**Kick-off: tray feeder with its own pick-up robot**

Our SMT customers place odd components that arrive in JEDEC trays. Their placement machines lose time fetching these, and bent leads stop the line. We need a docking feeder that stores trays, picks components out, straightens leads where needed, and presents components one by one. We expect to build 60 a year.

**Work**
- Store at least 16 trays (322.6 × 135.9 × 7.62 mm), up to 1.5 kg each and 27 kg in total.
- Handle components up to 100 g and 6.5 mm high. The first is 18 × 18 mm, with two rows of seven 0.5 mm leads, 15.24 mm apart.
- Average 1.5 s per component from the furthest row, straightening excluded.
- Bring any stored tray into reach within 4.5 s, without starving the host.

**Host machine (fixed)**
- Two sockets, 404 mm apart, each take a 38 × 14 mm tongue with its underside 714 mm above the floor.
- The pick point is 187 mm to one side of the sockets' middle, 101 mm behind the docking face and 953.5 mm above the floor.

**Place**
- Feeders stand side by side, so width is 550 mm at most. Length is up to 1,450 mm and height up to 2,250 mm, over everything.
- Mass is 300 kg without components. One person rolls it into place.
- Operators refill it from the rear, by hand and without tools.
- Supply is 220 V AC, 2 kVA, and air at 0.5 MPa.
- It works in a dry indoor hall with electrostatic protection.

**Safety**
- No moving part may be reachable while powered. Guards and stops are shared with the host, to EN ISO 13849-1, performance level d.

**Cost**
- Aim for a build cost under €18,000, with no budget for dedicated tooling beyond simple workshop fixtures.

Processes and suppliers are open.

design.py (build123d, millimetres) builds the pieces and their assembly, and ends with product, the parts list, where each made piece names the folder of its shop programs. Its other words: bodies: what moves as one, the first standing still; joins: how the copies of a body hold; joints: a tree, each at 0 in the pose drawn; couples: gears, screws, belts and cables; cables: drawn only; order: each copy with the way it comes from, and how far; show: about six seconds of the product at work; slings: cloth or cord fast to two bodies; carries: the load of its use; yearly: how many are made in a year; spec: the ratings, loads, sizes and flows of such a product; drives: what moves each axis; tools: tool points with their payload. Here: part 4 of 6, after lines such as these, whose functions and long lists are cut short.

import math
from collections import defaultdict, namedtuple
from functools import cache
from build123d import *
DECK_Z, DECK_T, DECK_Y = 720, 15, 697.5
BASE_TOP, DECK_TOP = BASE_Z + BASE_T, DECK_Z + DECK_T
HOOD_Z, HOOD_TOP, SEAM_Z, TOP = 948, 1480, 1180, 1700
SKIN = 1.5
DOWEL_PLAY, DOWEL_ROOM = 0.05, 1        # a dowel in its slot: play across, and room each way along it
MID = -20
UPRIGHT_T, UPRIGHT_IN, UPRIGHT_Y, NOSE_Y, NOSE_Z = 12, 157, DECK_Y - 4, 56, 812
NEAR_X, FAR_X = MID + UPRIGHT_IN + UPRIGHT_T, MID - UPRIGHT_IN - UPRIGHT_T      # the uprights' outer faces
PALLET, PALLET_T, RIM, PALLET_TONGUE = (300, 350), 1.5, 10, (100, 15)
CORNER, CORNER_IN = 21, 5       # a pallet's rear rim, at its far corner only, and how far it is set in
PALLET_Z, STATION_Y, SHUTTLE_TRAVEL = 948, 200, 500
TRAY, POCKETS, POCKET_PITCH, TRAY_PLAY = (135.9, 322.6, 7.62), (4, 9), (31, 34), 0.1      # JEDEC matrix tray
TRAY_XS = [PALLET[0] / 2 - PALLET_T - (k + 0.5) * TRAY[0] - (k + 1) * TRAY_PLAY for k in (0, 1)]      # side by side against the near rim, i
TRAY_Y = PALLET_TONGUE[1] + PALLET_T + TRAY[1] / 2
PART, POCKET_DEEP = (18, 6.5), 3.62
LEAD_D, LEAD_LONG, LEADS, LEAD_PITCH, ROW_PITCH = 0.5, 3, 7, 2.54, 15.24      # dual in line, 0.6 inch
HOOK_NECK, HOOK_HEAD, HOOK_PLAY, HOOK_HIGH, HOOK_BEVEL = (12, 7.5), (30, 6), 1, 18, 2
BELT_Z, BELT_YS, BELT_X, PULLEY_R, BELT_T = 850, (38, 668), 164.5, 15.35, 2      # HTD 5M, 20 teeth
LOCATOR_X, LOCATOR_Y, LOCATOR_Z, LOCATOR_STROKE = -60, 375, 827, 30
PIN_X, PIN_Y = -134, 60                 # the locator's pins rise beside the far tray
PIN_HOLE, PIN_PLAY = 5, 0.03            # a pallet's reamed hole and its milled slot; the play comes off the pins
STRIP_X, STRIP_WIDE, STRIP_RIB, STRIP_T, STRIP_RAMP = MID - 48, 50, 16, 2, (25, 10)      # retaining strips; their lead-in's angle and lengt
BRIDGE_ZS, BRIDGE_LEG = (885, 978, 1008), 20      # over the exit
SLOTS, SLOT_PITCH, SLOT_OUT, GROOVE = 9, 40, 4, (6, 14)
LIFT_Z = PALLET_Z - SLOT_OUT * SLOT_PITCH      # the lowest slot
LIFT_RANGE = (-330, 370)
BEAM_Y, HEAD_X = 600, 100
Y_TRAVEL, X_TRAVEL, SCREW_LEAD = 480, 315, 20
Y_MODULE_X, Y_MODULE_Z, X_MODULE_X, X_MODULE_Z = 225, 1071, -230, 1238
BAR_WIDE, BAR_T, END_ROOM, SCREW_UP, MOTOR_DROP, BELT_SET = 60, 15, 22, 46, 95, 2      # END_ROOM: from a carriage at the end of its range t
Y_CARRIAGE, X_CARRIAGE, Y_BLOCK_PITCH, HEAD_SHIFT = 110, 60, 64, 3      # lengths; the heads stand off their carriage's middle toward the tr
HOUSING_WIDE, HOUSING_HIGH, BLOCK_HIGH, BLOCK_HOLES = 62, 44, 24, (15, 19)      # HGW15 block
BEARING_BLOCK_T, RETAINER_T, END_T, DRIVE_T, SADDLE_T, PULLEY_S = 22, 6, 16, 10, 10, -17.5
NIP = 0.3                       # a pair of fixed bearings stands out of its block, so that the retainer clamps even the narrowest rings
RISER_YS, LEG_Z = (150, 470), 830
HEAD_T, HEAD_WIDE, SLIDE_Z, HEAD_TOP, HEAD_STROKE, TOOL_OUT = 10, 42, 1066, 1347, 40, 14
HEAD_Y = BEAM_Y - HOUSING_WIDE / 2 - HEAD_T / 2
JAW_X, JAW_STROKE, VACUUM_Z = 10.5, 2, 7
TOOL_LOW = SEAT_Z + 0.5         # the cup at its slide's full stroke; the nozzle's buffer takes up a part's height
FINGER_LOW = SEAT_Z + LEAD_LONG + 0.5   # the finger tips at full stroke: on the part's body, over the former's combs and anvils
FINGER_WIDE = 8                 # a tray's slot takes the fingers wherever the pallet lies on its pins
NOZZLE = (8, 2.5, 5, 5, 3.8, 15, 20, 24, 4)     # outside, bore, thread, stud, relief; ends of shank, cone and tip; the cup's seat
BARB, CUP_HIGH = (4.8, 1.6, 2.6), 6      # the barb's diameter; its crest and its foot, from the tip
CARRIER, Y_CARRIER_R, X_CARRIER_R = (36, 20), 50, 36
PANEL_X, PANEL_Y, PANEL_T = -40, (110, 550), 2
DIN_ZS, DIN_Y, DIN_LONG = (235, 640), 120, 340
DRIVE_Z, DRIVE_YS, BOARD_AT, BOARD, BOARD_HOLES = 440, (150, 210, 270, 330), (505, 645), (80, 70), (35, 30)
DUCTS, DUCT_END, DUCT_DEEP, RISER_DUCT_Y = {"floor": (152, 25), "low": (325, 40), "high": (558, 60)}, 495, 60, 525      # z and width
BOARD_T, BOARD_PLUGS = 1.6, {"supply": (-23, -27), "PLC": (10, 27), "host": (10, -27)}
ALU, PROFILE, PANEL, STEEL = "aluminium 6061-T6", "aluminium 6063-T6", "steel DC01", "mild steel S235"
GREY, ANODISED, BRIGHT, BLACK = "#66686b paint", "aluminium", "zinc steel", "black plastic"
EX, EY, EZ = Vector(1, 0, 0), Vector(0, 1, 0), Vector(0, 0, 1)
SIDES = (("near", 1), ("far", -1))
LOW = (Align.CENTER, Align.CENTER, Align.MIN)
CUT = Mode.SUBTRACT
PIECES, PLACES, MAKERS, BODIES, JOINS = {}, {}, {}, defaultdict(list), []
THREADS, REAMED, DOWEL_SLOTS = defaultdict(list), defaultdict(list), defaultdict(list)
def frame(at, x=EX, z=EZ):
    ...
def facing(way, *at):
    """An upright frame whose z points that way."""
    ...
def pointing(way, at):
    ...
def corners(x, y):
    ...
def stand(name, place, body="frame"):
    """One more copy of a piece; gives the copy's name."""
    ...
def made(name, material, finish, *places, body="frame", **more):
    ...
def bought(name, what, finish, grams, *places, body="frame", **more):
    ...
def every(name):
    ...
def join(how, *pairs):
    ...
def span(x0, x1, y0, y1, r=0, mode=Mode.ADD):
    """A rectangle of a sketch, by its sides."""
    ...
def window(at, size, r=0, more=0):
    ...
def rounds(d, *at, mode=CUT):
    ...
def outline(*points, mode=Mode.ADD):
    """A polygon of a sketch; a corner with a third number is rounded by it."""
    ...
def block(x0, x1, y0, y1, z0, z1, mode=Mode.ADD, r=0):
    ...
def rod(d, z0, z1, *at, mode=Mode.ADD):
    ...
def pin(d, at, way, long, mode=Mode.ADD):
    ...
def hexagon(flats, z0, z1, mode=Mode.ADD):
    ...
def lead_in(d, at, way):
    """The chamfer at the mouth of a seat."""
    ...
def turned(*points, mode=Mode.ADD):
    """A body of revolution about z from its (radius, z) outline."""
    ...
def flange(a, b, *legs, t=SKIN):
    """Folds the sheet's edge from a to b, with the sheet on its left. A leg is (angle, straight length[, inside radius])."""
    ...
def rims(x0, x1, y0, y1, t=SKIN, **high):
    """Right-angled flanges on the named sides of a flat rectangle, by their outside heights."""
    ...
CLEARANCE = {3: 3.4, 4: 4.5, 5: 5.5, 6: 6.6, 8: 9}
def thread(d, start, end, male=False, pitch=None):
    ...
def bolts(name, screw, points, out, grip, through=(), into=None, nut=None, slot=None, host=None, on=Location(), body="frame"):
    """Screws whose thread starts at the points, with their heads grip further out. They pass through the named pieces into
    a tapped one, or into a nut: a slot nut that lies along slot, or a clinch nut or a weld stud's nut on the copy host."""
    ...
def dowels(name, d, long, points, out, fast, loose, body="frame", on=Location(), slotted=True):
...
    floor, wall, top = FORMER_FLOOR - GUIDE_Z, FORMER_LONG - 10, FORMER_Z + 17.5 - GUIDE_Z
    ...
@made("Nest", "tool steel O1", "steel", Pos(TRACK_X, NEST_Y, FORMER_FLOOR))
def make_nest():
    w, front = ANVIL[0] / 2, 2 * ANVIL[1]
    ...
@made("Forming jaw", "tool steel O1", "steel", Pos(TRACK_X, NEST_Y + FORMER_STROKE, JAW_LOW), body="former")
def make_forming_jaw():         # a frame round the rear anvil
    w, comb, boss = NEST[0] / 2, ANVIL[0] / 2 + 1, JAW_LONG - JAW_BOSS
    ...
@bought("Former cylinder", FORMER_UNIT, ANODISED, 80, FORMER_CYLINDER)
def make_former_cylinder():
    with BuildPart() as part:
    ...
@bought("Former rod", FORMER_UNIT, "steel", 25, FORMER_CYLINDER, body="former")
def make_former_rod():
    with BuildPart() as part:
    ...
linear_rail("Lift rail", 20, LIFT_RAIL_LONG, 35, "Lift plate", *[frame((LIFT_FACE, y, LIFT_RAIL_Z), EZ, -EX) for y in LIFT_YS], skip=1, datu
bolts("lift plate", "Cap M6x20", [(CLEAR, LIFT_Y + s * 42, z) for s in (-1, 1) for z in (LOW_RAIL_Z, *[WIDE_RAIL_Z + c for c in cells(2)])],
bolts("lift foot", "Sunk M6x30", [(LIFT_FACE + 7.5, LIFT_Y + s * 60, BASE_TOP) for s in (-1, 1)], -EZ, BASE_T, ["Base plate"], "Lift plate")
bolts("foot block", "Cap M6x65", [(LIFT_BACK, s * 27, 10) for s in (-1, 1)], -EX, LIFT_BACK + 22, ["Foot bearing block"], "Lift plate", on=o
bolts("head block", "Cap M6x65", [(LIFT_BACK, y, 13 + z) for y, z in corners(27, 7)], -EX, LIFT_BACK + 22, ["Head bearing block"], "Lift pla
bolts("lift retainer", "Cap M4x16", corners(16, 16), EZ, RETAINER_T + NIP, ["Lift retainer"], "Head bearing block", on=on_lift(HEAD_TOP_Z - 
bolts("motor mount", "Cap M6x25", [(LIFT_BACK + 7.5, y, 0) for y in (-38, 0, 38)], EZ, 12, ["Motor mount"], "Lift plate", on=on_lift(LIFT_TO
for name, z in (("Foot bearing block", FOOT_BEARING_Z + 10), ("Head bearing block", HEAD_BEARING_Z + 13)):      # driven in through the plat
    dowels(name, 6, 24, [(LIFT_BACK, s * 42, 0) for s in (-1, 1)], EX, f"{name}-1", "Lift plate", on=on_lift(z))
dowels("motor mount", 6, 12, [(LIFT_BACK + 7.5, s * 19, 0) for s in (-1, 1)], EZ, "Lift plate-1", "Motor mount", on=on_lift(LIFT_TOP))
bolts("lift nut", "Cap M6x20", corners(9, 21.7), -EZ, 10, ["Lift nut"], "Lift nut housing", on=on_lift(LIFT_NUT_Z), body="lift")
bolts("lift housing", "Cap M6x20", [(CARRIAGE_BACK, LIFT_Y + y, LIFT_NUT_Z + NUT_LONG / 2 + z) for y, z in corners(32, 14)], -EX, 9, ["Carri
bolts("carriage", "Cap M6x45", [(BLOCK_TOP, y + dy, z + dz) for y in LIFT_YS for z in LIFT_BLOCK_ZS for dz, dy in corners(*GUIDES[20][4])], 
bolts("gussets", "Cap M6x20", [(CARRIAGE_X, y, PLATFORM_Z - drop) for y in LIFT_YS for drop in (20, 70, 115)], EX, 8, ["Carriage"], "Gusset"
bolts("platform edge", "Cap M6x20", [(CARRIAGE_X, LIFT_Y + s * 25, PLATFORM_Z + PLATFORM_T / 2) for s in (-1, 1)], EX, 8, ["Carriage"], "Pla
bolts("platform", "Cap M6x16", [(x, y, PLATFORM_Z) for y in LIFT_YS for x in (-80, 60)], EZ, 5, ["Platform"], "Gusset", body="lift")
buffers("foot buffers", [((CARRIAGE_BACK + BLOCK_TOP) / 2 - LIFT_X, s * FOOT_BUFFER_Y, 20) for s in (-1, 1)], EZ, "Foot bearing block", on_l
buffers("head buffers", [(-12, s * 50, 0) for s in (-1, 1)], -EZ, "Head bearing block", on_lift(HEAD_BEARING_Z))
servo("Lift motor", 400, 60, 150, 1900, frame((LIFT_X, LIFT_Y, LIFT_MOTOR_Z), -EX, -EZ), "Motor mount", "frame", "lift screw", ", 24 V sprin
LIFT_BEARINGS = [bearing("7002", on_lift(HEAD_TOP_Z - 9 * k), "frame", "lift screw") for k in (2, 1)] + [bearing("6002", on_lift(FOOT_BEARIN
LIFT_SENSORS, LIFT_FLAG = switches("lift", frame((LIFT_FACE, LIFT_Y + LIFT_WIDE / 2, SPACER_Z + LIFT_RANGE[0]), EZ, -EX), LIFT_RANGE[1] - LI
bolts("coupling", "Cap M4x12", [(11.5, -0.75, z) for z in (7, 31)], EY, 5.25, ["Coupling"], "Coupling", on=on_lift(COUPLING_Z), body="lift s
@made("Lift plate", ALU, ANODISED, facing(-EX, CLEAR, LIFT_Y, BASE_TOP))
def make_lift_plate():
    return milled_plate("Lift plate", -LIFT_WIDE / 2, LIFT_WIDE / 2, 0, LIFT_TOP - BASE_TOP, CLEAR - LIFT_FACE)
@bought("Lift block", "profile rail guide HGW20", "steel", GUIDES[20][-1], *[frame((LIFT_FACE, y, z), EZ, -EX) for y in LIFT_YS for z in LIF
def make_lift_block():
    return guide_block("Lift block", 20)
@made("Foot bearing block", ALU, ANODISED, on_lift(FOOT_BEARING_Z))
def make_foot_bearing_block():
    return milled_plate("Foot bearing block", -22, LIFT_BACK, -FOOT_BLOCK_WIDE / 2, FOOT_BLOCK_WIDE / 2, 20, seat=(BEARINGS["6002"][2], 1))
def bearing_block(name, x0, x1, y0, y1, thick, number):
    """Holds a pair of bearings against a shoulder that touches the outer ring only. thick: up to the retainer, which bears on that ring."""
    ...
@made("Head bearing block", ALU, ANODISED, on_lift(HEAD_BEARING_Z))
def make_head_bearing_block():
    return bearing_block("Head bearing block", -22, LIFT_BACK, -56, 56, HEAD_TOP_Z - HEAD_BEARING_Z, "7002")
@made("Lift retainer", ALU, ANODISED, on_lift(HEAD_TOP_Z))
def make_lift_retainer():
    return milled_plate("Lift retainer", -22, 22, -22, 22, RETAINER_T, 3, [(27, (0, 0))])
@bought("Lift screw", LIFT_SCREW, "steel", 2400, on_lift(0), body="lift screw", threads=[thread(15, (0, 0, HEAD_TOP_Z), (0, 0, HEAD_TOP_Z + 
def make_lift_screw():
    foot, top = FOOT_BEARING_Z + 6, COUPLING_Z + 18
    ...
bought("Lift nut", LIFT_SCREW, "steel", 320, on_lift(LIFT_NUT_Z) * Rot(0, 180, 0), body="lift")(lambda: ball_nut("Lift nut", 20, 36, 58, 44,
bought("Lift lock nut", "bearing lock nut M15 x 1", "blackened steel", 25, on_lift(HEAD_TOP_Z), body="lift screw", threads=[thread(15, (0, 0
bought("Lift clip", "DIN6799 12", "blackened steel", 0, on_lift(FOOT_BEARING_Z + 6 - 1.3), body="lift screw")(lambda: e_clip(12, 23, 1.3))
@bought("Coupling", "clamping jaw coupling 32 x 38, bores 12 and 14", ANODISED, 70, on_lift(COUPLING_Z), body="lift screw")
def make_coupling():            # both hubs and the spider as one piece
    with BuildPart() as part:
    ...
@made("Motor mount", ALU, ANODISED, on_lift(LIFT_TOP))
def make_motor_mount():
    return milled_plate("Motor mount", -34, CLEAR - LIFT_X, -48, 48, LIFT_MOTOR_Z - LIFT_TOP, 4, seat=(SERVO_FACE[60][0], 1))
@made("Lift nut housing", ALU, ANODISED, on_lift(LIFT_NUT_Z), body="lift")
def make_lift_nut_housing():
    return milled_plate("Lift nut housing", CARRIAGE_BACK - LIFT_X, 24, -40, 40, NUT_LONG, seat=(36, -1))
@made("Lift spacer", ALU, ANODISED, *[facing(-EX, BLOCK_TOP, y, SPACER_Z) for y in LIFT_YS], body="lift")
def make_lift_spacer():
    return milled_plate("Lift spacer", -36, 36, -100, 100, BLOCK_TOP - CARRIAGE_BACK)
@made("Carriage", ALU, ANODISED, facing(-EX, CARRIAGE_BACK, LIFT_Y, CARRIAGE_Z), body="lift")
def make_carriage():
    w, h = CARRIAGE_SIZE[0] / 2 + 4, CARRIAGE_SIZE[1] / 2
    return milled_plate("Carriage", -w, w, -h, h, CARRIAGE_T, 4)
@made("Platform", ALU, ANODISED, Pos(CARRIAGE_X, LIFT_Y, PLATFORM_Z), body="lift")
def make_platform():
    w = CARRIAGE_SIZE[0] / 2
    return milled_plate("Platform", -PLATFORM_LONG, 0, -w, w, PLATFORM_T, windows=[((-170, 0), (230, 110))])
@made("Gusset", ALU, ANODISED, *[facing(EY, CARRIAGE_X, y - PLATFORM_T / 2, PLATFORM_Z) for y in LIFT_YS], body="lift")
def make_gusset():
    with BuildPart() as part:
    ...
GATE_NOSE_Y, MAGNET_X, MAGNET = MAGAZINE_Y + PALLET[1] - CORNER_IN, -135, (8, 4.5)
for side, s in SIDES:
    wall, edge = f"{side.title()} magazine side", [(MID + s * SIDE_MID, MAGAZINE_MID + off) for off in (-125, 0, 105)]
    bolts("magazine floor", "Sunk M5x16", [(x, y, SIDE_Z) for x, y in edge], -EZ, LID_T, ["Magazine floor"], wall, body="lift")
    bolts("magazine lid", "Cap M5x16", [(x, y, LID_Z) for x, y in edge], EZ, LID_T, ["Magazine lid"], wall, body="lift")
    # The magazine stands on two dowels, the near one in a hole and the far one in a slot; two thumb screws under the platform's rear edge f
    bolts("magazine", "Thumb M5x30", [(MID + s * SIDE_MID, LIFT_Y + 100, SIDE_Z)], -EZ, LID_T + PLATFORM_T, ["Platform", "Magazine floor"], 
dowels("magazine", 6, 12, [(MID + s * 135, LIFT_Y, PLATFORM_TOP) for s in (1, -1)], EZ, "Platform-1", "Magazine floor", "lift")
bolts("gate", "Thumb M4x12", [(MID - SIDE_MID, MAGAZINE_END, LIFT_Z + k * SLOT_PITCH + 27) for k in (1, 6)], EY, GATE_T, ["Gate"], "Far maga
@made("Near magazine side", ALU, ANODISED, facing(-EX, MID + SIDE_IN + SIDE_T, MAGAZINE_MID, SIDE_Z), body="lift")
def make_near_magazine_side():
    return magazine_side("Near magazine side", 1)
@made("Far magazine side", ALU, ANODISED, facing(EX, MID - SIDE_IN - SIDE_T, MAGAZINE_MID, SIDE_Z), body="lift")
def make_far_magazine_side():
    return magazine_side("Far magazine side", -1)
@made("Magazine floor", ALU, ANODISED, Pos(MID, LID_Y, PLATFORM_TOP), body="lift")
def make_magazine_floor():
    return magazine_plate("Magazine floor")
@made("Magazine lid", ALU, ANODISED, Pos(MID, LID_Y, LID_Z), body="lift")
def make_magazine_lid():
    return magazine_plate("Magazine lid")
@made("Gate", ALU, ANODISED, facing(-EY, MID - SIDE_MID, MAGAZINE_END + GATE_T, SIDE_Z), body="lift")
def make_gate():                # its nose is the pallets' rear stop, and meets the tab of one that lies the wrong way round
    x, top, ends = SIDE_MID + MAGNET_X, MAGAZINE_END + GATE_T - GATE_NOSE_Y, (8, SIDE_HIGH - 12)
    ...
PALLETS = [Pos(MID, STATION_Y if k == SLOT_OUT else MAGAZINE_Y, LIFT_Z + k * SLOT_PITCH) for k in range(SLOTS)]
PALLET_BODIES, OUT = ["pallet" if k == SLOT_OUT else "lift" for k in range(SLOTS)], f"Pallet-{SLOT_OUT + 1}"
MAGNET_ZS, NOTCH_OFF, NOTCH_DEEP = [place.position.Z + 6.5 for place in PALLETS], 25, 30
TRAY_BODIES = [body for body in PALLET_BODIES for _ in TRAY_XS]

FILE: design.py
@made("Pallet", "stainless steel 430", "stainless steel", *PALLETS, body=PALLET_BODIES)
def make_pallet():              # open at the rear, with a finger notch under each tray
    fold = 2 * PALLET_T
    w, y0, y1, tongue = PALLET[0] / 2 - fold, PALLET_TONGUE[1] + fold, PALLET[1], PALLET_TONGUE[0] / 2
    near, far, corner, tab = HOOK_NECK[1] - HOOK_PLAY, HOOK_NECK[1] + HOOK_HEAD[1] + HOOK_PLAY, y1 - CORNER_IN - fold, w - CORNER
    head, neck = (wide / 2 + 1.5 * HOOK_PLAY for wide, _ in (HOOK_HEAD, HOOK_NECK))
    half = [(head, far, 1), (head, near, 1), (neck, near, 3), (neck, 0, 2), (tongue, 0, 4), (tongue, y0)]
    hole, slot = (Vector(PIN_X, LOCATOR_Y - STATION_Y + s * PIN_Y, PALLET_T) for s in (-1, 1))
    with BuildPart() as part:
        with BuildSketch():
            outline(*half, (tab, y0), (tab, 0, 3), (w, 0, 3), (w, y1), (fold - tab, y1, 2), (fold - tab, corner), (-w, corner), (-w, y0), *[(-x, *rest) for x, *rest in half[::-1]])
            for x in TRAY_XS:
                window((x + math.copysign(NOTCH_OFF, x), y1), (30, 2 * NOTCH_DEEP), 12)
            rounds(PIN_HOLE, (hole.X, hole.Y))
            with Locations((slot.X, slot.Y)):
                SlotCenterToCenter(2 * DOWEL_ROOM, PIN_HOLE, rotation=90, mode=CUT)
        extrude(amount=PALLET_T)
        REAMED["Pallet"].append((PIN_HOLE, hole, -EZ, PALLET_T))
        DOWEL_SLOTS["Pallet"].append((PIN_HOLE, Plane(slot, x_dir=EY, z_dir=-EZ), PALLET_T))
        rims(-w, w, y0, y1, PALLET_T, right=RIM)
        rims(-w, -tab, y0, corner, PALLET_T, left=RIM, top=RIM)
        for ends in ((-w, -tongue - fold), (tongue + fold, tab - fold)):
            rims(*ends, y0, y1, PALLET_T, bottom=RIM)
    return part.part


@bought("Pallet magnet", "neodymium pot magnet 8 x 4.5, 13 N, sunk in its steel cup", "nickel", 1.7, *[facing(EY, MID + MAGNET_X, GATE_NOSE_Y, z) for z in MAGNET_ZS], body="lift")
def make_pallet_magnet():       # flush with the gate's nose
    with BuildPart() as part:
        Cylinder(MAGNET[0] / 2, MAGNET[1], align=LOW)
    return part.part


join("glue", *[(magnet, "Gate-1") for magnet in every("Pallet magnet")])
join("magnet", *[(f"Pallet-{k + 1}", f"Pallet magnet-{k + 1}") for k in range(SLOTS) if k != SLOT_OUT])
HOLDER, TRAY_STOP = (24, 80), (40, 10)


def magnet_block(wide, long):
    with BuildPart() as part:
        block(-wide / 2, wide / 2, -long / 2, long / 2, 0, RIM - PALLET_T, r=3)
    return part.part


bought("Tray holder", "tray holder 24 x 80, a neodymium magnet in a plastic case", "#b02828 plastic", 45,
       *[place * Pos(TRAY_XS[1] - (TRAY[0] + HOLDER[0]) / 2, LOCATOR_Y - STATION_Y, PALLET_T) for place in PALLETS], body=PALLET_BODIES)(lambda: magnet_block(*HOLDER))
# A stop is pushed up behind each tray, and keeps it against the front rim
bought("Tray stop", "tray holder 40 x 10, a neodymium magnet in a plastic case", "#b02828 plastic", 10,
       *[place * Pos(x - math.copysign(NOTCH_OFF, x), TRAY_Y + (TRAY[1] + TRAY_STOP[1]) / 2, PALLET_T) for place in PALLETS for x in TRAY_XS], body=TRAY_BODIES)(lambda: magnet_block(*TRAY_STOP))
join("magnet", *zip(every("Tray holder"), every("Pallet")), *[(stop, f"Pallet-{k // 2 + 1}") for k, stop in enumerate(every("Tray stop"))])
TRAYS = [place * Pos(x, TRAY_Y, PALLET_T) for place in PALLETS for x in TRAY_XS]
POCKET_SPOTS = [((i - (POCKETS[0] - 1) / 2) * POCKET_PITCH[0], (j - (POCKETS[1] - 1) / 2) * POCKET_PITCH[1]) for j in range(POCKETS[1]) for i in range(POCKETS[0])]


@bought("Tray", "JEDEC matrix tray 322.6 x 135.9 x 7.62", "#16201a plastic", 140, *TRAYS, body=TRAY_BODIES, prop=True)
def make_tray():
    w, h = TRAY[0] / 2, TRAY[1] / 2
    with BuildPart() as part:
        block(2.2 - w, w - 2.2, 2.2 - h, h - 2.2, 0, 2)
        block(-w, w, -h, h, 2, TRAY[2])
        with BuildSketch(Plane.XY.offset(TRAY[2])):
            with Locations(*POCKET_SPOTS):
                Rectangle(PART[0] + 0.6, PART[0] + 0.6)
            with GridLocations(0, POCKET_PITCH[1], 1, POCKETS[1]):      # for the gripper's fingers
                Rectangle(POCKETS[0] * POCKET_PITCH[0], 11)
        extrude(amount=-POCKET_DEEP, mode=CUT)
    return part.part


PARTS = [TRAYS[2 * SLOT_OUT + n] * Pos(x, y, TRAY[2] - POCKET_DEEP) for n in (0, 1) for x, y in POCKET_SPOTS[:POCKETS[0]]]


@bought("Component", "electronic component 18 x 18, 6.5 high over its 14 leads", "#dcdcd4 plastic", 4, *PARTS, body="pallet", prop=True)
def make_component():
    with BuildPart() as part:
        block(-PART[0] / 2, PART[0] / 2, -PART[0] / 2, PART[0] / 2, LEAD_LONG, PART[1], r=2.5)
        with GridLocations(LEAD_PITCH, ROW_PITCH, LEADS, 2):
            Cylinder(LEAD_D / 2, LEAD_LONG, align=LOW)
    return part.part


join("rests", *[(tray, f"Pallet-{k // 2 + 1}") for k, tray in enumerate(every("Tray"))])
join("rests", *[(part, f"Tray-{2 * SLOT_OUT + 1 + k // POCKETS[0]}") for k, part in enumerate(every("Component"))])

# ---- Two fixed strips keep the pallets in the magazine, except at the exit. They stand 0.5 before the tongues, half the hook's play,
# and their screws lie beside the tongues' way

STRIP_PAST = 10                 # beyond the lowest and the highest pallet at the elevator's ends
LOWER_STRIP = (LIFT_Z + LIFT_RANGE[0] - STRIP_PAST, PALLET_Z - SLOT_PITCH + 4)
UPPER_STRIP, BRIDGE_T = (BRIDGE_ZS[1] - 2, LIFT_Z + (SLOTS - 1) * SLOT_PITCH + LIFT_RANGE[1] + STRIP_PAST), DECK_Y - UPRIGHT_Y
STRIP_SCREW_X = STRIP_X - 14
bolts("lower strip", "Button M4x12", [(STRIP_SCREW_X + s * 5, DECK_Y, DECK_EDGE_Z) for s in (-1, 1)], EY, STRIP_T, ["Lower strip"], "Deck")
bolts("upper strip", "Button M4x8", [(STRIP_SCREW_X, DECK_Y - SKIN, HOOD_TOP - drop) for drop in (14, 31)], EY, STRIP_T + SKIN, ["Upper strip", "Hood roof"], nut="Clinch nut", host="Hood roof-1")
bolts("strip foot", "Button M4x6", [(STRIP_SCREW_X, DECK_Y, BRIDGE_ZS[1] + up) for up in (10, 22)], EY, STRIP_T, ["Upper strip"], "Bridge")
for side, s in SIDES:
    bolts("bridge", "Button M4x12", [(MID + s * (UPRIGHT_IN + UPRIGHT_T / 2), UPRIGHT_Y, BRIDGE_ZS[0] + up) for up in (10, 30)], EY, BRIDGE_T, ["Bridge"], f"{side.title()} upright")


@made("Bridge", "stainless steel 304", "stainless steel", facing(EY, MID, UPRIGHT_Y, BRIDGE_ZS[0]))
def make_bridge():              # carries the upper strip's foot and a pallet sensor over the exit
    low, high = (z - BRIDGE_ZS[0] for z in BRIDGE_ZS[1:])
    half = [(UPRIGHT_IN, low, 5), (UPRIGHT_IN, 0, 2), (UPRIGHT_IN + BRIDGE_LEG, 0, 2), (UPRIGHT_IN + BRIDGE_LEG, high, 8)]
    with BuildPart() as part:
        with BuildSketch():
            outline(*half, *[(-x, *rest) for x, *rest in half[::-1]])
        extrude(amount=BRIDGE_T)
        screw_holes(part, "Bridge")
    return part.part


def retaining_strip(name, zs, bare, ramp_on_top):
    """bare: how far the rib stays from each end. The ramp leads a pallet back that comes from the exit."""
    x0, x1, long = -STRIP_WIDE / 2, STRIP_WIDE / 2 - 2 * STRIP_T, zs[1] - zs[0]
    with BuildPart() as part:
        with BuildSketch():
            span(x0, x1, 0, long)
        extrude(amount=STRIP_T)
        rims(x0, x1, bare[0], long - bare[1], STRIP_T, right=STRIP_RIB)
        flange(*(((x1, long), (x0, long)) if ramp_on_top else ((x0, 0), (x1, 0))), STRIP_RAMP, t=STRIP_T)
        screw_holes(part, name)
    return part.part


@made("Lower strip", "stainless steel 304", "stainless steel", facing(-EY, STRIP_X, DECK_Y + STRIP_T, LOWER_STRIP[0]))
def make_lower_strip():
    return retaining_strip("Lower strip", LOWER_STRIP, (0, 10), True)


@made("Upper strip", "stainless steel 304", "stainless steel", facing(-EY, STRIP_X, DECK_Y + STRIP_T, UPPER_STRIP[0]))
def make_upper_strip():         # its rib ends under the hood roof's flange
    return retaining_strip("Upper strip", UPPER_STRIP, (35, UPPER_STRIP[1] - HOOD_TOP + 44), False)


# ======================================================================== Gantry
# A module's x runs along its screw from the driven end, z stands up from the bar. The X module hangs upside down.

# The Y carriage drives the beam by one end, so it runs on two spaced blocks, which take the beam's yaw.

Module = namedtuple("Module", "name on carriage blocks travel now watts motor_long grams fixed moving side")


def run_in(carriage):
    """From a bar's driven end to the middle of its carriage, at the start of the range."""
    return BEARING_BLOCK_T + RETAINER_T + END_ROOM + carriage / 2

MODULES = [Module("Y", frame((Y_MODULE_X, BEAM_Y + run_in(Y_CARRIAGE), Y_MODULE_Z), -EY, EZ), Y_CARRIAGE, (-Y_BLOCK_PITCH / 2, Y_BLOCK_PITCH / 2), Y_TRAVEL, 0, 400, 120, 1300, "frame", "beam", 1),
           Module("X", frame((X_MODULE_X, BEAM_Y, X_MODULE_Z), EX, -EZ), X_CARRIAGE, (0,), X_TRAVEL, HEAD_X - HEAD_SHIFT - X_MODULE_X - run_in(X_CARRIAGE), 200, 100, 900, "beam", "head", -1)]
GANTRY_SCREW, BLOCK_BOLT, HOUSING_TOP, NUT_D = f"ball screw 12 x {SCREW_LEAD} with flanged nut", 22, BLOCK_HIGH + HOUSING_HIGH, 24
KNOB_OUT, KNOB_LONG, SHOULDER = END_T + 2, 20, BEARING_BLOCK_T - 2 * BEARINGS["7000"][3]


def axial(m, s, up=SCREW_UP):
    """A frame on the screw's axis: z along it, y up from the bar."""
    return m.on * frame((s, 0, up), EY, EX)


def bar_long(m):
    return run_in(m.carriage) + m.travel + m.carriage / 2 + END_ROOM


def carriage_at(m):
    return run_in(m.carriage) + m.now


def nut_at(m):
    return axial(m, carriage_at(m) + m.carriage / 2)


FIXED, MOVING, TURNING, ROTORS = ([f(m) for m in MODULES] for f in (lambda m: m.fixed, lambda m: m.moving, lambda m: f"{m.name} screw", lambda m: f"{m.name} rotor"))
MODULE_PARTS, STOP_SPOTS = {}, [(s * 23, 0, 0) for s in (-1, 1)]
for c, (m, turning, rotor) in enumerate(zip(MODULES, TURNING, ROTORS), 1):
    n, long, housing = m.name, bar_long(m), f"{m.name} nut housing"
    linear_rail(f"{n} rail", 15, round(long) - 32, 15, f"{n} bar", m.on * Pos(29, 0, 0), body=m.fixed, datum=True)
    bolts(f"{n} end", "Cap M5x30", [(long, y, -BAR_T / 2) for y in (-23, -8, 8, 23)], EX, END_T, [f"{n} end plate"], f"{n} bar", on=m.on, body=m.fixed)
    dowels(f"{n} end", 4, 8, [(long, s * 15.5, -BAR_T / 2) for s in (-1, 1)], EX, f"{n} bar-1", f"{n} end plate", m.fixed, m.on)
    dowels(f"{n} bearing block", 4, 8, [(BEARING_BLOCK_T - 6, s * 14, 0) for s in (-1, 1)], -EZ, f"Bearing block-{c}", f"{n} bar", m.fixed, m.on)
    bolts(f"{n} bearing block", "Sunk M6x30", [(BEARING_BLOCK_T / 2, 0, 0)], -EZ, BAR_T, [f"{n} bar"], "Bearing block", on=m.on, body=m.fixed)
    bolts(f"{n} drive plate", "Cap M5x20", [(0, s * 8, -BAR_T / 2) for s in (-1, 1)], -EX, DRIVE_T, ["Drive plate"], f"{n} bar", on=m.on, body=m.fixed)
    bolts(f"{n} retainer", "Cap M3x12", corners(11, 14.5), EZ, RETAINER_T + NIP, ["Retainer"], "Bearing block", on=axial(m, BEARING_BLOCK_T - NIP), body=m.fixed)
    bolts(f"{n} nut", "Button M4x20", corners(8, 16 * math.cos(math.radians(30))), EZ, 10, ["Ball nut"], housing, on=nut_at(m), body=m.moving)
    # Two buffers at each end take the axis's 6 J at full speed in 6 mm, and have 7.8 before the nut's screws could strike
    buffers(f"{n} near buffers", STOP_SPOTS, EZ, "Retainer", axial(m, BEARING_BLOCK_T + RETAINER_T), m.fixed, "Large buffer")
    buffers(f"{n} far buffers", STOP_SPOTS, -EZ, f"{n} end plate", axial(m, long), m.fixed, "Large buffer")
    motor = axial(m, 0, SCREW_UP - MOTOR_DROP) * Rot(180, 0, 0) * Rot(0, 0, 0 if n == "Y" else 90)
    servo(f"{n} motor", m.watts, 60, m.motor_long, m.grams, motor, "Drive plate", m.fixed, rotor)
    set_screw(f"{n} screw pulley", "M4x8", axial(m, PULLEY_S), 8, turning)
    set_screw(f"{n} motor pulley", "M4x6", motor * Pos(0, 0, -PULLEY_S), 14, rotor)      # it ends under the roots of the teeth
    edge = m.on * Pos(run_in(m.carriage) + m.travel / 2, 0, 0) * Rot(0, 0, 90 - 90 * m.side) * Pos(-m.travel / 2, BAR_WIDE / 2, 0)
    blocks = [m.on * Pos(carriage_at(m) + off, 0, 0) for off in m.blocks]
    for place in blocks:
        screw, grip, through = ("Cap M5x55", HOUSING_HIGH + 4.5, [housing, "Saddle"]) if n == "Y" else ("Cap M5x50", HOUSING_HIGH, [housing])
        bolts(f"{n} housing", screw, BLOCK_SCREWS, EZ, grip, through, "Block", on=place, body=m.moving)
    MODULE_PARTS[n] = dict(
        blocks=[stand("Block", place, m.moving) for place in blocks], guide=blocks[0].position,
        pair=[bearing("7000", axial(m, s), m.fixed, turning) for s in (SHOULDER, SHOULDER + 8)], floating=bearing("608", axial(m, long + 5), m.fixed, turning),
        switches=switches(n, edge, m.travel, m.now if m.side > 0 else m.travel - m.now, f"{n} bar", housing, m.fixed, m.moving))
Y_MODULE, X_MODULE = MODULES
SADDLE_Z, LEG_X, LEG_TOP = Y_MODULE_Z + HOUSING_TOP, FAR_X - BLOCK_HIGH, X_MODULE_Z - HOUSING_TOP
BLOCK_BOLTS, BEAM_FOOT = [(BEARING_BLOCK_T / 2, s * BLOCK_BOLT) for s in (-1, 1)], Pos(X_MODULE_X + bar_long(X_MODULE) + END_T / 2, BEAM_Y, SADDLE_Z + SADDLE_T)
bolts("Y bearing bolts", "Cap M5x80", BLOCK_BOLTS, EZ, HOUSING_TOP, ["Bearing block"], "Y bar", on=Y_MODULE.on)
bolts("leg top", "Cap M5x90", [(*p, HOUSING_TOP) for p in BLOCK_BOLTS], -EZ, HOUSING_TOP + 9, ["Bearing block", "X bar"], "Leg", on=X_MODULE.on, body="beam")
bolts("X foot", "Cap M5x16", [(0, s * 11, 0) for s in (-1, 1)], -EZ, 4.5, ["Saddle"], "X end plate", on=BEAM_FOOT, body="beam")
dowels("X foot", 6, 12, [(0, s * 23, 0) for s in (-1, 1)], -EZ, "X end plate-1", "Saddle", "beam", BEAM_FOOT)

bolts("leg", "Cap M5x20", BLOCK_SCREWS, EZ, UPRIGHT_T, ["Leg"], "Block", on=PLACES["Block"][1], body="beam")
RISER_SCREWS = [(Y_MODULE_X + s * 18, y) for y in RISER_YS for s in (-1, 1)]
bolts("risers", "Cap M6x20", [(x, y, DECK_TOP) for x, y in RISER_SCREWS], -EZ, 8, ["Deck"], "Riser")
bolts("Y bar", "Cap M6x20", [(x, y, Y_MODULE_Z - BAR_T) for x, y in RISER_SCREWS], EZ, 8, ["Y bar"], "Riser")
dowels("risers", 6, 20, [(Y_MODULE_X, y, DECK_TOP) for y in RISER_YS], EZ, "Deck-1", "Riser", slotted=False)
KNOB = axial(Y_MODULE, bar_long(Y_MODULE) + KNOB_OUT)
set_screw("jog knob", "M4x8", KNOB * Pos(0, 0, 6), 8, "Y screw")


@made("Riser", ALU, ANODISED, *[facing(EY, Y_MODULE_X, y - 10, DECK_TOP) for y in RISER_YS])
def make_riser():
    return milled_plate("Riser", -25, 25, 0, Y_MODULE_Z - BAR_T - DECK_TOP, 20)


@made("Y bar", ALU, ANODISED, Y_MODULE.on * Pos(0, 0, -BAR_T))
def make_y_bar():
    return milled_plate("Y bar", 0, bar_long(Y_MODULE), -BAR_WIDE / 2, BAR_WIDE / 2, BAR_T)


@made("X bar", ALU, ANODISED, X_MODULE.on * Pos(0, 0, -BAR_T), body="beam")
def make_x_bar():
    return milled_plate("X bar", 0, bar_long(X_MODULE), -BAR_WIDE / 2, BAR_WIDE / 2, BAR_T)


def end_plate(name, top):
    return milled_plate(name, -BAR_WIDE / 2, BAR_WIDE / 2, -SCREW_UP - BAR_T, top, END_T, seat=(BEARINGS["608"][2], -1))


@made("Y end plate", ALU, ANODISED, axial(Y_MODULE, bar_long(Y_MODULE)))
def make_y_end_plate():
    return end_plate("Y end plate", 16)


@made("X end plate", ALU, ANODISED, axial(X_MODULE, bar_long(X_MODULE)), body="beam")
def make_x_end_plate():
    return end_plate("X end plate", X_MODULE_Z - SCREW_UP - SADDLE_Z - SADDLE_T)


@made("Bearing block", ALU, ANODISED, *[axial(m, 0) for m in MODULES], body=FIXED)
def make_bearing_block():
    return bearing_block("Bearing block", -BAR_WIDE / 2, BAR_WIDE / 2, -SCREW_UP, HOUSING_HIGH / 2, BEARING_BLOCK_T, "7000")


@made("Retainer", ALU, ANODISED, *[axial(m, BEARING_BLOCK_T) for m in MODULES], body=FIXED)
def make_retainer():
    return milled_plate("Retainer", -BAR_WIDE / 2, BAR_WIDE / 2, -20, 20, RETAINER_T, 3, [(21, (0, 0))])


@made("Drive plate", ALU, ANODISED, *[axial(m, -DRIVE_T, SCREW_UP - MOTOR_DROP) for m in MODULES], body=FIXED)
def make_drive_plate():         # its slots set the belt's tension
    top = MOTOR_DROP - SCREW_UP
    with BuildPart() as part:
        with BuildSketch():
            span(-31, 31, -32, top + BELT_SET, 3)
            rounds(SERVO_FACE[60][0], (0, 0))
            with Locations(*[(s * 8, top - BAR_T / 2) for s in (-1, 1)]):
                SlotCenterToCenter(2 * BELT_SET, CLEARANCE[5], rotation=90, mode=CUT)
        extrude(amount=DRIVE_T)
        lead_in(SERVO_FACE[60][0], (0, 0, DRIVE_T), -EZ)
        screw_holes(part, "Drive plate")
    return part.part


@made("X nut housing", ALU, ANODISED, nut_at(X_MODULE) * Pos(0, 0, -X_CARRIAGE), body="head")
def make_x_nut_housing():
    w, h = HOUSING_WIDE / 2, HOUSING_HIGH / 2
    return milled_plate("X nut housing", -w, w, -h, h, X_CARRIAGE, seat=(NUT_D, 1))


@made("Y nut housing", ALU, ANODISED, Y_MODULE.on * Pos(carriage_at(Y_MODULE), 0, BLOCK_HIGH), body="beam")
def make_y_nut_housing():       # flush with the bar on the heads' side
    half, mouth = Y_CARRIAGE / 2, (Y_CARRIAGE / 2, 0, SCREW_UP - BLOCK_HIGH)
    with BuildPart() as part:
        block(-half, half, -BAR_WIDE / 2, HOUSING_WIDE / 2, 0, HOUSING_HIGH)
        pin(16, mouth, -EX, Y_CARRIAGE, CUT)
        pin(NUT_D, mouth, -EX, 42, CUT)
        lead_in(NUT_D, mouth, -EX)
        screw_holes(part, "Y nut housing")
    return part.part


def gantry_screw(long, out):
    """out: how far the floating journal runs on."""
    tail, seat = PULLEY_S - 6.5, long + 5
    with BuildPart() as part:
        turned((0, tail), (3.5, tail), (4, tail + 0.5), (4, -6), (5, -5), (5, BEARING_BLOCK_T), (7.5, BEARING_BLOCK_T), (7.5, BEARING_BLOCK_T + 6), (6, BEARING_BLOCK_T + 6), (6, seat),
               (4, seat), (4, seat + 7), (3, seat + 7), (3, seat + 7.75), (4, seat + 7.75), (4, long + out - 0.5), (3.5, long + out), (0, long + out))
        block(-4, 4, 3.5, 4, tail, tail + 13, CUT)
        if out > END_T:
            block(-4, 4, 3.5, 4, long + KNOB_OUT, long + out, CUT)
    return part.part


for m, out in zip(MODULES, (KNOB_OUT + 14, END_T)):
    bought(f"{m.name} screw", GANTRY_SCREW, "steel", round(0.85 * bar_long(m)), axial(m, 0), body=f"{m.name} screw", threads=[thread(10, (0, 0, -5), (0, 0, SHOULDER), True, 1)])(
        lambda long=bar_long(m), out=out: gantry_screw(long, out))
bought("Ball nut", GANTRY_SCREW, "steel", 150, *map(nut_at, MODULES), body=MOVING)(lambda: ball_nut("Ball nut", 12, NUT_D, 40, 30, 40))
bought("Lock nut", "bearing lock nut M10 x 1", "blackened steel", 8, *[axial(m, SHOULDER) * Rot(180, 0, 0) for m in MODULES], body=TURNING, threads=[thread(10, (0, 0, 0), (0, 0, 10), pitch=1)])(lambda: lock_nut(10, 14, 14, 10))
bought("Clip", "DIN6799 6", "blackened steel", 0, *[axial(m, bar_long(m) + 12) for m in MODULES], body=TURNING)(lambda: e_clip(6, 12, 0.7))
bought("Screw pulley", "timing pulley HTD 5M-9, 20 teeth, bore 8", ANODISED, 22, *[axial(m, PULLEY_S) for m in MODULES], body=TURNING)(lambda: toothed_pulley("Screw pulley", 9, 8))
bought("Motor pulley", "timing pulley HTD 5M-9, 20 teeth, bore 14", ANODISED, 19, *[PLACES[f"{m.name} motor"][0] * Pos(0, 0, -PULLEY_S) for m in MODULES], body=ROTORS)(lambda: toothed_pulley("Motor pulley", 9, 14))
bought("Motor belt", "timing belt HTD 290-5M-9", "black rubber", 12, *[axial(m, PULLEY_S) * Rot(0, 0, -90) for m in MODULES], body=FIXED, material="rubber")(lambda: belt_loop(MOTOR_DROP, PULLEY_R, BELT_T, 9))


@bought("Jog knob", "fluted hand knob 32 mm, bore 8", BLACK, 20, KNOB, body="Y screw")
def make_jog_knob():
    with BuildPart() as part:
        with BuildSketch():
            Circle(16)
            with PolarLocations(17, 10):
                Circle(3, mode=CUT)
        extrude(amount=KNOB_LONG)
        rod(8, 0, 14, mode=CUT)
        tapped("Jog knob", 4, (0, 16, 6), -EY, 13, True)
    return part.part


@made("Saddle", ALU, ANODISED, Pos(Y_MODULE_X, BEAM_Y, SADDLE_Z), body="beam")
def make_saddle():
    return milled_plate("Saddle", -27, 27, -Y_CARRIAGE / 2, Y_CARRIAGE / 2, SADDLE_T, 3)


@made("Leg", ALU, ANODISED, facing(-EX, LEG_X, BEAM_Y, LEG_Z), body="beam")
def make_leg():
    return milled_plate("Leg", -BAR_WIDE / 2, BAR_WIDE / 2, 0, LEG_TOP - LEG_Z, UPRIGHT_T)


# ---- Cable carriers. x runs from the bend to the ends; the upper end is screwed to what moves.

Y_CARRIER = facing(EX, LEG_X - UPRIGHT_T - CARRIER[0] / 2, 340, DECK_TOP + CARRIER[1] / 2 + Y_CARRIER_R)
X_CARRIER = facing(EY, 150, HEAD_Y + HEAD_T / 2 + CARRIER[0] / 2, X_MODULE_Z + BAR_T + CARRIER[1] / 2 + X_CARRIER_R)
CARRIERS = {"Y carrier": (Y_CARRIER, Y_CARRIER_R, 40, 250, 1), "X carrier": (X_CARRIER, X_CARRIER_R, 160, 40, -1)}      # radius, lower run, upper run, side of the upper tab
for (name, (place, r, lower, upper, side)), below, above, m in zip(CARRIERS.items(), ("Deck", "X bar"), ("Leg", "Head plate"), MODULES):
    bolts(f"{name} fixed", "Button M4x10", [(lower + 8, -r - CARRIER[1] / 2, s * 10) for s in (-1, 1)], EY, 2, [name], below, on=place, body=m.fixed)
    bolts(f"{name} moving", "Button M4x10", [(upper + x, r, side * CARRIER[0] / 2) for x in (7, 17)], EZ * -side, 2, [name], above, on=place, body=m.moving)


def carrier(name):
    _, r, lower, upper, side = CARRIERS[name]
    w, h = CARRIER[0] / 2, CARRIER[1] / 2
    with BuildPart() as part:
        with BuildLine() as path:
            Line((lower, -r), (0, -r))
            CenterArc((0, 0), r, 270, -180)
            Line((0, r), (upper, r))
        run = Wire(path.edges())
        for z in (-w, w - 2):
            with BuildSketch(Plane.XY.offset(z)):
                Circle(r + h)
                Circle(r - h, mode=CUT)
                span(0, 2 * r, -2 * r, 2 * r, mode=CUT)
                span(0, lower, -r - h, -r + h)
                span(0, upper, r - h, r + h)
            extrude(amount=2)
        count = int(run.length / 20)
        for t in ((k + 0.5) / count for k in range(count)):
            with Locations(*[frame(run @ t, run % t) * Pos(0, s * (h - 1.2), 0) for s in (-1, 1)]):
                Box(9, 1.2, 2 * w - 2)
        block(lower - 4, lower + 15, -r - h, 2 - r - h, -w, w)
        block(upper, upper + 23, r - h, r + h, *sorted((side * w, side * (w - 2))))
        screw_holes(part, name)
    return part.part


for m in MODULES:
    bought(f"{m.name} carrier", "cable carrier 16 x 32 inside, with end brackets", BLACK, 160, CARRIERS[f"{m.name} carrier"][0], body=m.fixed, material="PA6")(lambda name=f"{m.name} carrier": carrier(name))

# ======================================================================== Heads
# A slide's z stands out from the head plate, its y points up from the tool face.

SLIDES = [facing(EY * s, HEAD_X, HEAD_Y + s * HEAD_T / 2, SLIDE_Z) for s in (-1, 1)]
TOOLS = [slide * frame((0, 0, TOOL_OUT), EX, -EY) for slide in SLIDES]      # z points down
AIR_SLIDE, GRIPPER, HOLDER_HIGH, ADAPTER_T, JAW_Z = "air cylinder 12 x 40 with guided slide table, 0.5 MPa, reed switches and stop", "air cylinder 10 mm with parallel gripper jaws, 0.5 MPa", 20, 8, 38
TOOL_LONG = SLIDE_Z - HEAD_STROKE - TOOL_LOW
NOZZLE_Z, FINGER_LONG = TOOL_LONG - NOZZLE[6] - CUP_HIGH, SLIDE_Z - HEAD_STROKE - ADAPTER_T - JAW_Z - FINGER_LOW      # NOZZLE_Z: from the tool face to the nozzle's shoulder
GRIPPER_AT, NOZZLE_AT, BUFFER_LONG = TOOLS[1] * Pos(0, 0, ADAPTER_T), TOOLS[0] * Pos(0, 0, NOZZLE_Z), NOZZLE_Z - HOLDER_HIGH
FINGERS = [GRIPPER_AT * Rot(0, 0, a) * frame((JAW_X, 0, JAW_Z), EY, EX) for a in (0, 180)]
bolts("head plate", "Cap M4x20", [(HEAD_X - HEAD_SHIFT + x, HEAD_Y + HEAD_T / 2, X_MODULE_Z - SCREW_UP + z) for x, z in corners(6, 12)], -EY, HEAD_T, ["Head plate"], "X nut housing", body="head")
for k, (slide, tool, holder, grip) in enumerate(zip(SLIDES, TOOLS, ("Nozzle holder", "Gripper adapter"), (HOLDER_HIGH - 7, ADAPTER_T))):
    bolts(f"slide {k}", "Cap M4x20", [(x, 87, 0) for x in (-16, 6)], EZ, 12, ["Air slide"], "Head plate", on=slide, body="head")
    bolts(holder, f"Cap M4x{grip + 7 + (grip == 8)}", [(s * 15.5, -6, 0) for s in (-1, 1)], EZ, grip, [holder], "Slide table", on=tool, body=f"head {k + 1}")
bolts("gripper", "Sunk M3x12", [(s * 6, 0, 0) for s in (-1, 1)], -EZ, ADAPTER_T, ["Gripper adapter"], "Gripper", on=GRIPPER_AT, body="head 2")
for k, place in enumerate(FINGERS):
    bolts(f"finger {k}", "Cap M3x6", [(0, y, 0) for y in (3.5, 10.5)], EZ, 3, ["Finger"], "Gripper jaw", on=place, body=f"jaw {k + 1}")
join("press", ("Cup-1", "Nozzle-1"))


@made("Head plate", ALU, ANODISED, SLIDES[1] * Pos(0, 0, -HEAD_T), body="head")
def make_head_plate():
    return milled_plate("Head plate", -HEAD_WIDE / 2, HEAD_WIDE / 2, 12, HEAD_TOP - SLIDE_Z, HEAD_T, 3)


def slide_rail(more):
    with BuildSketch(Plane.XZ.offset(-80), mode=Mode.PRIVATE) as sketch:
        outline((-6 - more, 18), (6 + more, 18), (8 + more, 22 + more), (-8 - more, 22 + more))
    return extrude(sketch.sketch, 71, dir=-EY, mode=CUT if more else Mode.ADD)


@bought("Air slide", AIR_SLIDE, ANODISED, 190, *SLIDES, body="head")
def make_air_slide():
    with BuildPart() as part:
        block(-HEAD_WIDE / 2, HEAD_WIDE / 2, 9, 94, 0, 18, r=1)
        slide_rail(0)
        pin(6.05, (0, 9, 9), EY, 62, CUT)
        rod(8, 18, 30, (-6, 87), (16, 87))
        screw_holes(part, "Air slide")
    return part.part


@bought("Slide table", AIR_SLIDE, "steel", 140, *SLIDES, body=["head 1", "head 2"])
def make_slide_table():
    with BuildPart() as part:
        block(-HEAD_WIDE / 2, HEAD_WIDE / 2, 8, 78, 18.3, 26)
        slide_rail(0.03)
        block(-HEAD_WIDE / 2, HEAD_WIDE / 2, 0, 8, 1, 26)
        pin(6, (0, 8, 9), EY, 63)
        screw_holes(part, "Slide table")
    return part.part


@made("Nozzle holder", ALU, ANODISED, TOOLS[0], body="head 1")
def make_nozzle_holder():
    with BuildPart() as part:
        block(-HEAD_WIDE / 2, HEAD_WIDE / 2, -14, 10, 0, HOLDER_HIGH, r=2)
        screw_holes(part, "Nozzle holder")
        rod(7, 3, HOLDER_HIGH, mode=CUT)
        tapped("Nozzle holder", 8, (0, 0, HOLDER_HIGH), -EZ, 8.5, True, 1)
        tapped("Nozzle holder", 5, (0, 10, VACUUM_Z), -EY, 9, True)
    return part.part


@bought("Vacuum fitting", "push-in fitting M5 for 4 mm tube", "nickel", 4, TOOLS[0] * pointing(EY, (0, 10, VACUUM_Z)), body="head 1", threads=[thread(5, (0, 0, 0), (0, 0, -3.5), True)])
def make_vacuum_fitting():
    with BuildPart() as part:
        turned((1.25, -3.5), (2.5, -3.5), (2.5, 0), (4, 0), (4, 14), (2, 14), (2, 4), (1.25, 4))
    return part.part


@bought("Nozzle buffer", "spring buffer for a vacuum nozzle, 10 mm stroke, M8 x 1", "nickel", 12, TOOLS[0] * Pos(0, 0, HOLDER_HIGH), body="head 1", threads=[thread(8, (0, 0, 0), (0, 0, -6.5), True, 1), thread(5, (0, 0, BUFFER_LONG), (0, 0, BUFFER_LONG - 7))])
def make_nozzle_buffer():       # drawn as one piece, sprung out
    with BuildPart() as part:
        turned((0, -6.5), (4, -6.5), (4, 0), (5, 0), (5, 11), (4.5, 11), (4.5, BUFFER_LONG), (0, BUFFER_LONG))
        hexagon(11, 0, 5)
        rod(5, BUFFER_LONG - 7, BUFFER_LONG, mode=CUT)
        Hole(1.25)
    return part.part


@made("Nozzle", "stainless steel 303", "stainless steel", NOZZLE_AT, body="head 1", threads=[thread(5, (0, 0, -5), (0, 0, -1.5), True)])
def make_nozzle():
    d, bore, m, stud, relief, shank, cone, long, tip = NOZZLE
    with BuildPart() as part:
        turned(*[(across / 2, z) for across, z in ((bore, -stud), (m - 1, -stud), (m, 0.5 - stud), (m, -1.5), (relief, -1.5), (relief, 0), (d, 0), (d, shank), (d - 2, cone), (tip, cone),
                                                   (tip, long - BARB[2]), (BARB[0], long - BARB[1]), (tip - 0.8, long), (bore, long))])
    return part.part


@bought("Cup", "antistatic suction cup 10 mm", "black rubber", 1, NOZZLE_AT * Pos(0, 0, NOZZLE[6]), body="head 1", material="rubber NBR")
def make_cup():                 # as it sits, stretched over the barb
    with BuildPart() as part:
        turned((1.9, 0), (3.4, 0), (3.4, 3.7), (5, 5.6), (5, CUP_HIGH), (4.4, CUP_HIGH), (2.3, 4.2), (2.3, 2.4), (1.9, 1.4))
    return part.part


@made("Gripper adapter", ALU, ANODISED, TOOLS[1], body="head 2")
def make_gripper_adapter():
    return milled_plate("Gripper adapter", -HEAD_WIDE / 2, HEAD_WIDE / 2, -14, 10, ADAPTER_T, 2)


@bought("Gripper", GRIPPER, ANODISED, 45, GRIPPER_AT, body="head 2")
def make_gripper():
    with BuildPart() as part:
        block(-11.5, 11.5, -8, 8, 0, JAW_Z - 6, r=1)
        block(-14.5, 14.5, -6, 6, JAW_Z - 6, JAW_Z)
        block(-14.5, 14.5, -2.53, 2.53, JAW_Z - 2, JAW_Z, CUT)
        block(-14.5, 14.5, -4.03, 4.03, JAW_Z - 5.03, JAW_Z - 1.97, CUT)
        for z in (8, 20):
            pin(7, (0, 8, z), EY, 11)
        screw_holes(part, "Gripper")
    return part.part


@bought("Gripper jaw", GRIPPER, "steel", 5, *FINGERS, body=["jaw 1", "jaw 2"])
def make_gripper_jaw():
    with BuildPart() as part:
        block(-2.5, 2.5, -2, 14, -4, 0)
        block(-4, 4, -5, -2, -8, 2)
        screw_holes(part, "Gripper jaw")
    return part.part


@made("Finger", "tool steel O1", "steel", *FINGERS, body=["jaw 1", "jaw 2"])
def make_finger():
    return milled_plate("Finger", -FINGER_WIDE / 2, FINGER_WIDE / 2, 0.3, FINGER_LONG, 3, 1)


# ======================================================================== Cabinet

def on_panel(y, z):
    return facing(EX, PANEL_X, y, z)


def behind_panel(y, z):
    return facing(-EX, PANEL_X - PANEL_T, y, z)


def to_panel(name, screw, points, thick, piece, place):
    bolts(name, screw, [(x, y, -PANEL_T) for x, y in points], EZ, thick + PANEL_T, [piece, "Electrical plate"], nut="Clinch nut", host="Electrical plate-1", on=place)


PANEL_MID, PANEL_HALF = sum(PANEL_Y) / 2, (PANEL_Y[1] - PANEL_Y[0]) / 2
bolts("panel foot", "Cap M5x12", [(PANEL_X - 15, PANEL_MID + off, BASE_TOP) for off in (-190, 0, 190)], EZ, PANEL_T, ["Electrical plate"], "Base plate")
bolts("panel top", "Cap M5x10", [(PANEL_X - 15, PANEL_MID + off, DECK_Z) for off in (-190, 190)], -EZ, PANEL_T, ["Electrical plate"], "Deck")
for z in DIN_ZS:
    to_panel("DIN rails", "Button M4x6", [(x, 0) for x in (15, DIN_LONG / 2, DIN_LONG - 15)], 1, "DIN rail", on_panel(DIN_Y, z))
STANDOFFS, BOARD_RISE = [on_panel(*BOARD_AT) * Pos(x, y, -PANEL_T) for x, y in corners(*BOARD_HOLES)], 8 - PANEL_T
BOARD_PLACE = on_panel(*BOARD_AT) * Pos(0, 0, BOARD_RISE)
bolts("board", "Cap M3x6", corners(*BOARD_HOLES), EZ, BOARD_T, on=BOARD_PLACE)
bought("Standoff", "STANDOFF M3x8", BRIGHT, 0, *STANDOFFS)(lambda: ring(3, 4.2, 8))
join("press", *[(standoff, "Electrical plate-1") for standoff in every("Standoff")])


@made("Electrical plate", "galvanised steel DX51D", BRIGHT, facing(-EX, PANEL_X, PANEL_MID, BASE_TOP))
def make_electrical_plate():
    y0, y1 = 2 * PANEL_T, DECK_Z - BASE_TOP - 2 * PANEL_T
    with BuildPart() as part:
        with BuildSketch():
            span(-PANEL_HALF, PANEL_HALF, y0, y1)
            rounds(4.2, *[(PANEL_MID - BOARD_AT[0] + x, BOARD_AT[1] - BASE_TOP + y) for x, y in corners(*BOARD_HOLES)])
        extrude(amount=PANEL_T)
        rims(-PANEL_HALF, PANEL_HALF, y0, y1, PANEL_T, top=25, bottom=25)
        screw_holes(part, "Electrical plate")
    return part.part


@made("Interface board", "FR4", "green plastic", BOARD_PLACE)
def make_interface_board():
    with BuildPart() as part:
        with BuildSketch():
            Rectangle(*BOARD)
            rounds(3.2, *corners(*BOARD_HOLES))
        extrude(amount=BOARD_T)
    return part.part


@bought("DIN rail", "top-hat rail 35 x 7.5, EN 60715", BRIGHT, 110, *[on_panel(DIN_Y, z) for z in DIN_ZS], material=STEEL)
def make_din_rail():
    half = [(13.5, 0), (13.5, 6.5), (17.5, 6.5), (17.5, 7.5), (12.5, 7.5), (12.5, 1)]
    with BuildPart() as part:
        with BuildSketch(Plane.YZ):
            outline(*half, *[(-y, z) for y, z in half[::-1]])
        extrude(amount=DIN_LONG)
        screw_holes(part, "DIN rail")
    return part.part


DEVICES = {}                    # piece: width, height, depth


def device(name, size, ears=0):
    """A control device: a case with a raised face and terminal strips; on a DIN rail, or on a flange with two screws."""
    w, h, deep = size[0] / 2, size[1] / 2, size[2]
    with BuildPart() as part:
        block(-w, w, -h, h, 2, deep - 12)
        block(-w, w, -0.55 * h, 0.55 * h, deep - 12, deep)
        block(-0.6 * w, 0.6 * w, -0.2 * h, 0.3 * h, deep - 1, deep, CUT)
        count = max(int(w / 4), 1)
        rod(4, deep - 17, deep - 12, *[((2 * k + 1 - count) * w / count, s * 0.78 * h) for k in range(count) for s in (-1, 1)], mode=CUT)
        if ears:
            block(-w, w, -h - 12, h + 12, 0, 2, r=2)
            screw_holes(part, name)
        else:
            block(-w, w, -17.5, 17.5, 0, 7.5, CUT)
    return part.part


def clipped(name, what, finish, grams, size, rail, *ys):
    DEVICES[name] = size
    bought(name, f"{what}, finger-safe IP20, with DIN rail clip", finish, grams, *[on_panel(y, DIN_ZS[rail]) for y in ys])(lambda: device(name, size))
    join("clamp", *[(copy, f"DIN rail-{rail + 1}") for copy in every(name)])      # by its spring clip, which isn't drawn


def screwed(name, what, finish, grams, size, *places):
    DEVICES[name] = size
    bought(name, what, finish, grams, *places)(lambda: device(name, size, True))
    for place in places:
        to_panel(name, "Button M4x8", [(0, s * (size[1] / 2 + 6)) for s in (-1, 1)], 2, name, place)


PALE, DARK = "#d9d9d2 plastic", "#2c2e32 plastic"
clipped("Breaker", "two-pole circuit breaker with residual-current trip 230 V 10 A", PALE, 220, (36, 85, 75), 0, 145)
clipped("Contactor", "three-pole contactor 230 V 12 A with mirror contact, 24 V coil", PALE, 480, (45, 78, 92), 0, 195, 245)
clipped("Power supply", "power supply 230 V to 24 V 10 A, 240 W", ANODISED, 1000, (63, 125, 114), 0, 315)
clipped("Terminals", "terminal blocks 500 V 24 A, with earth blocks and 2 A and 4 A fuses for 24 V", "#8c9096 plastic", 220, (80, 56, 48), 0, 410)
clipped("PLC", "PLC 24 V 12 W with five pulse axes, 36 inputs and 24 outputs", DARK, 650, (180, 90, 83), 1, 220)
clipped("Safety relay", "two-channel safety relay 24 V, four contacts, monitored reset", "#e0c020 plastic", 260, (45, 100, 115), 1, 340)
clipped("Brake relay", "interface relay 24 V 6 A", "#3060b0 plastic", 60, (16, 78, 66), 1, 380)
clipped("Fibre amplifier", "fibre-optic amplifier 24 V NPN", DARK, 45, (10, 72, 36), 1, 405, 419)
screwed("Servo drive", "AC servo drive 220 V, up to 400 W, 2.8 A (10 A peak), IP20, with safe torque off, brake output and brake chopper", DARK, 950, (42, 150, 150), *[on_panel(y, DRIVE_Z) for y in DRIVE_YS])
screwed("Stepper driver", "stepper driver 24 V 2.2 A", DARK, 230, (34, 94, 76), on_panel(395, DRIVE_Z))
screwed("Braking resistor", "aluminium-cased braking resistor 50 ohm 200 W, IP54, with thermal switch", ANODISED, 480, (60, 150, 30), on_panel(458, DRIVE_Z))
screwed("Mains filter", "mains filter 250 V 10 A", BRIGHT, 420, (55, 80, 45), on_panel(505, DIN_ZS[0]))


def duct(name, long, wide, deep):
    """A slotted duct along x."""
    with BuildPart() as part:
        block(0, long, -wide / 2, wide / 2, 0, deep)
        block(0, long, DUCT_WALL - wide / 2, wide / 2 - DUCT_WALL, DUCT_WALL, deep, CUT)
        with BuildSketch(Plane.XZ) as slots:
            with Locations((long / 2, deep)):
                with GridLocations(20, 0, int(long / 20) - 1, 1):
                    Rectangle(8, 2 * (deep - 12))
        extrude(slots.sketch, wide, both=True, mode=CUT)
        screw_holes(part, name)
    return part.part


DUCT_WALL, RISER_DUCT_ZS = 2, (DUCTS["low"][0] + 45, DUCTS["high"][0] - 50)
PANEL_DUCTS = {f"{name.title()} duct": (on_panel(PANEL_Y[0], z), DUCT_END - PANEL_Y[0], wide) for name, (z, wide) in DUCTS.items()}
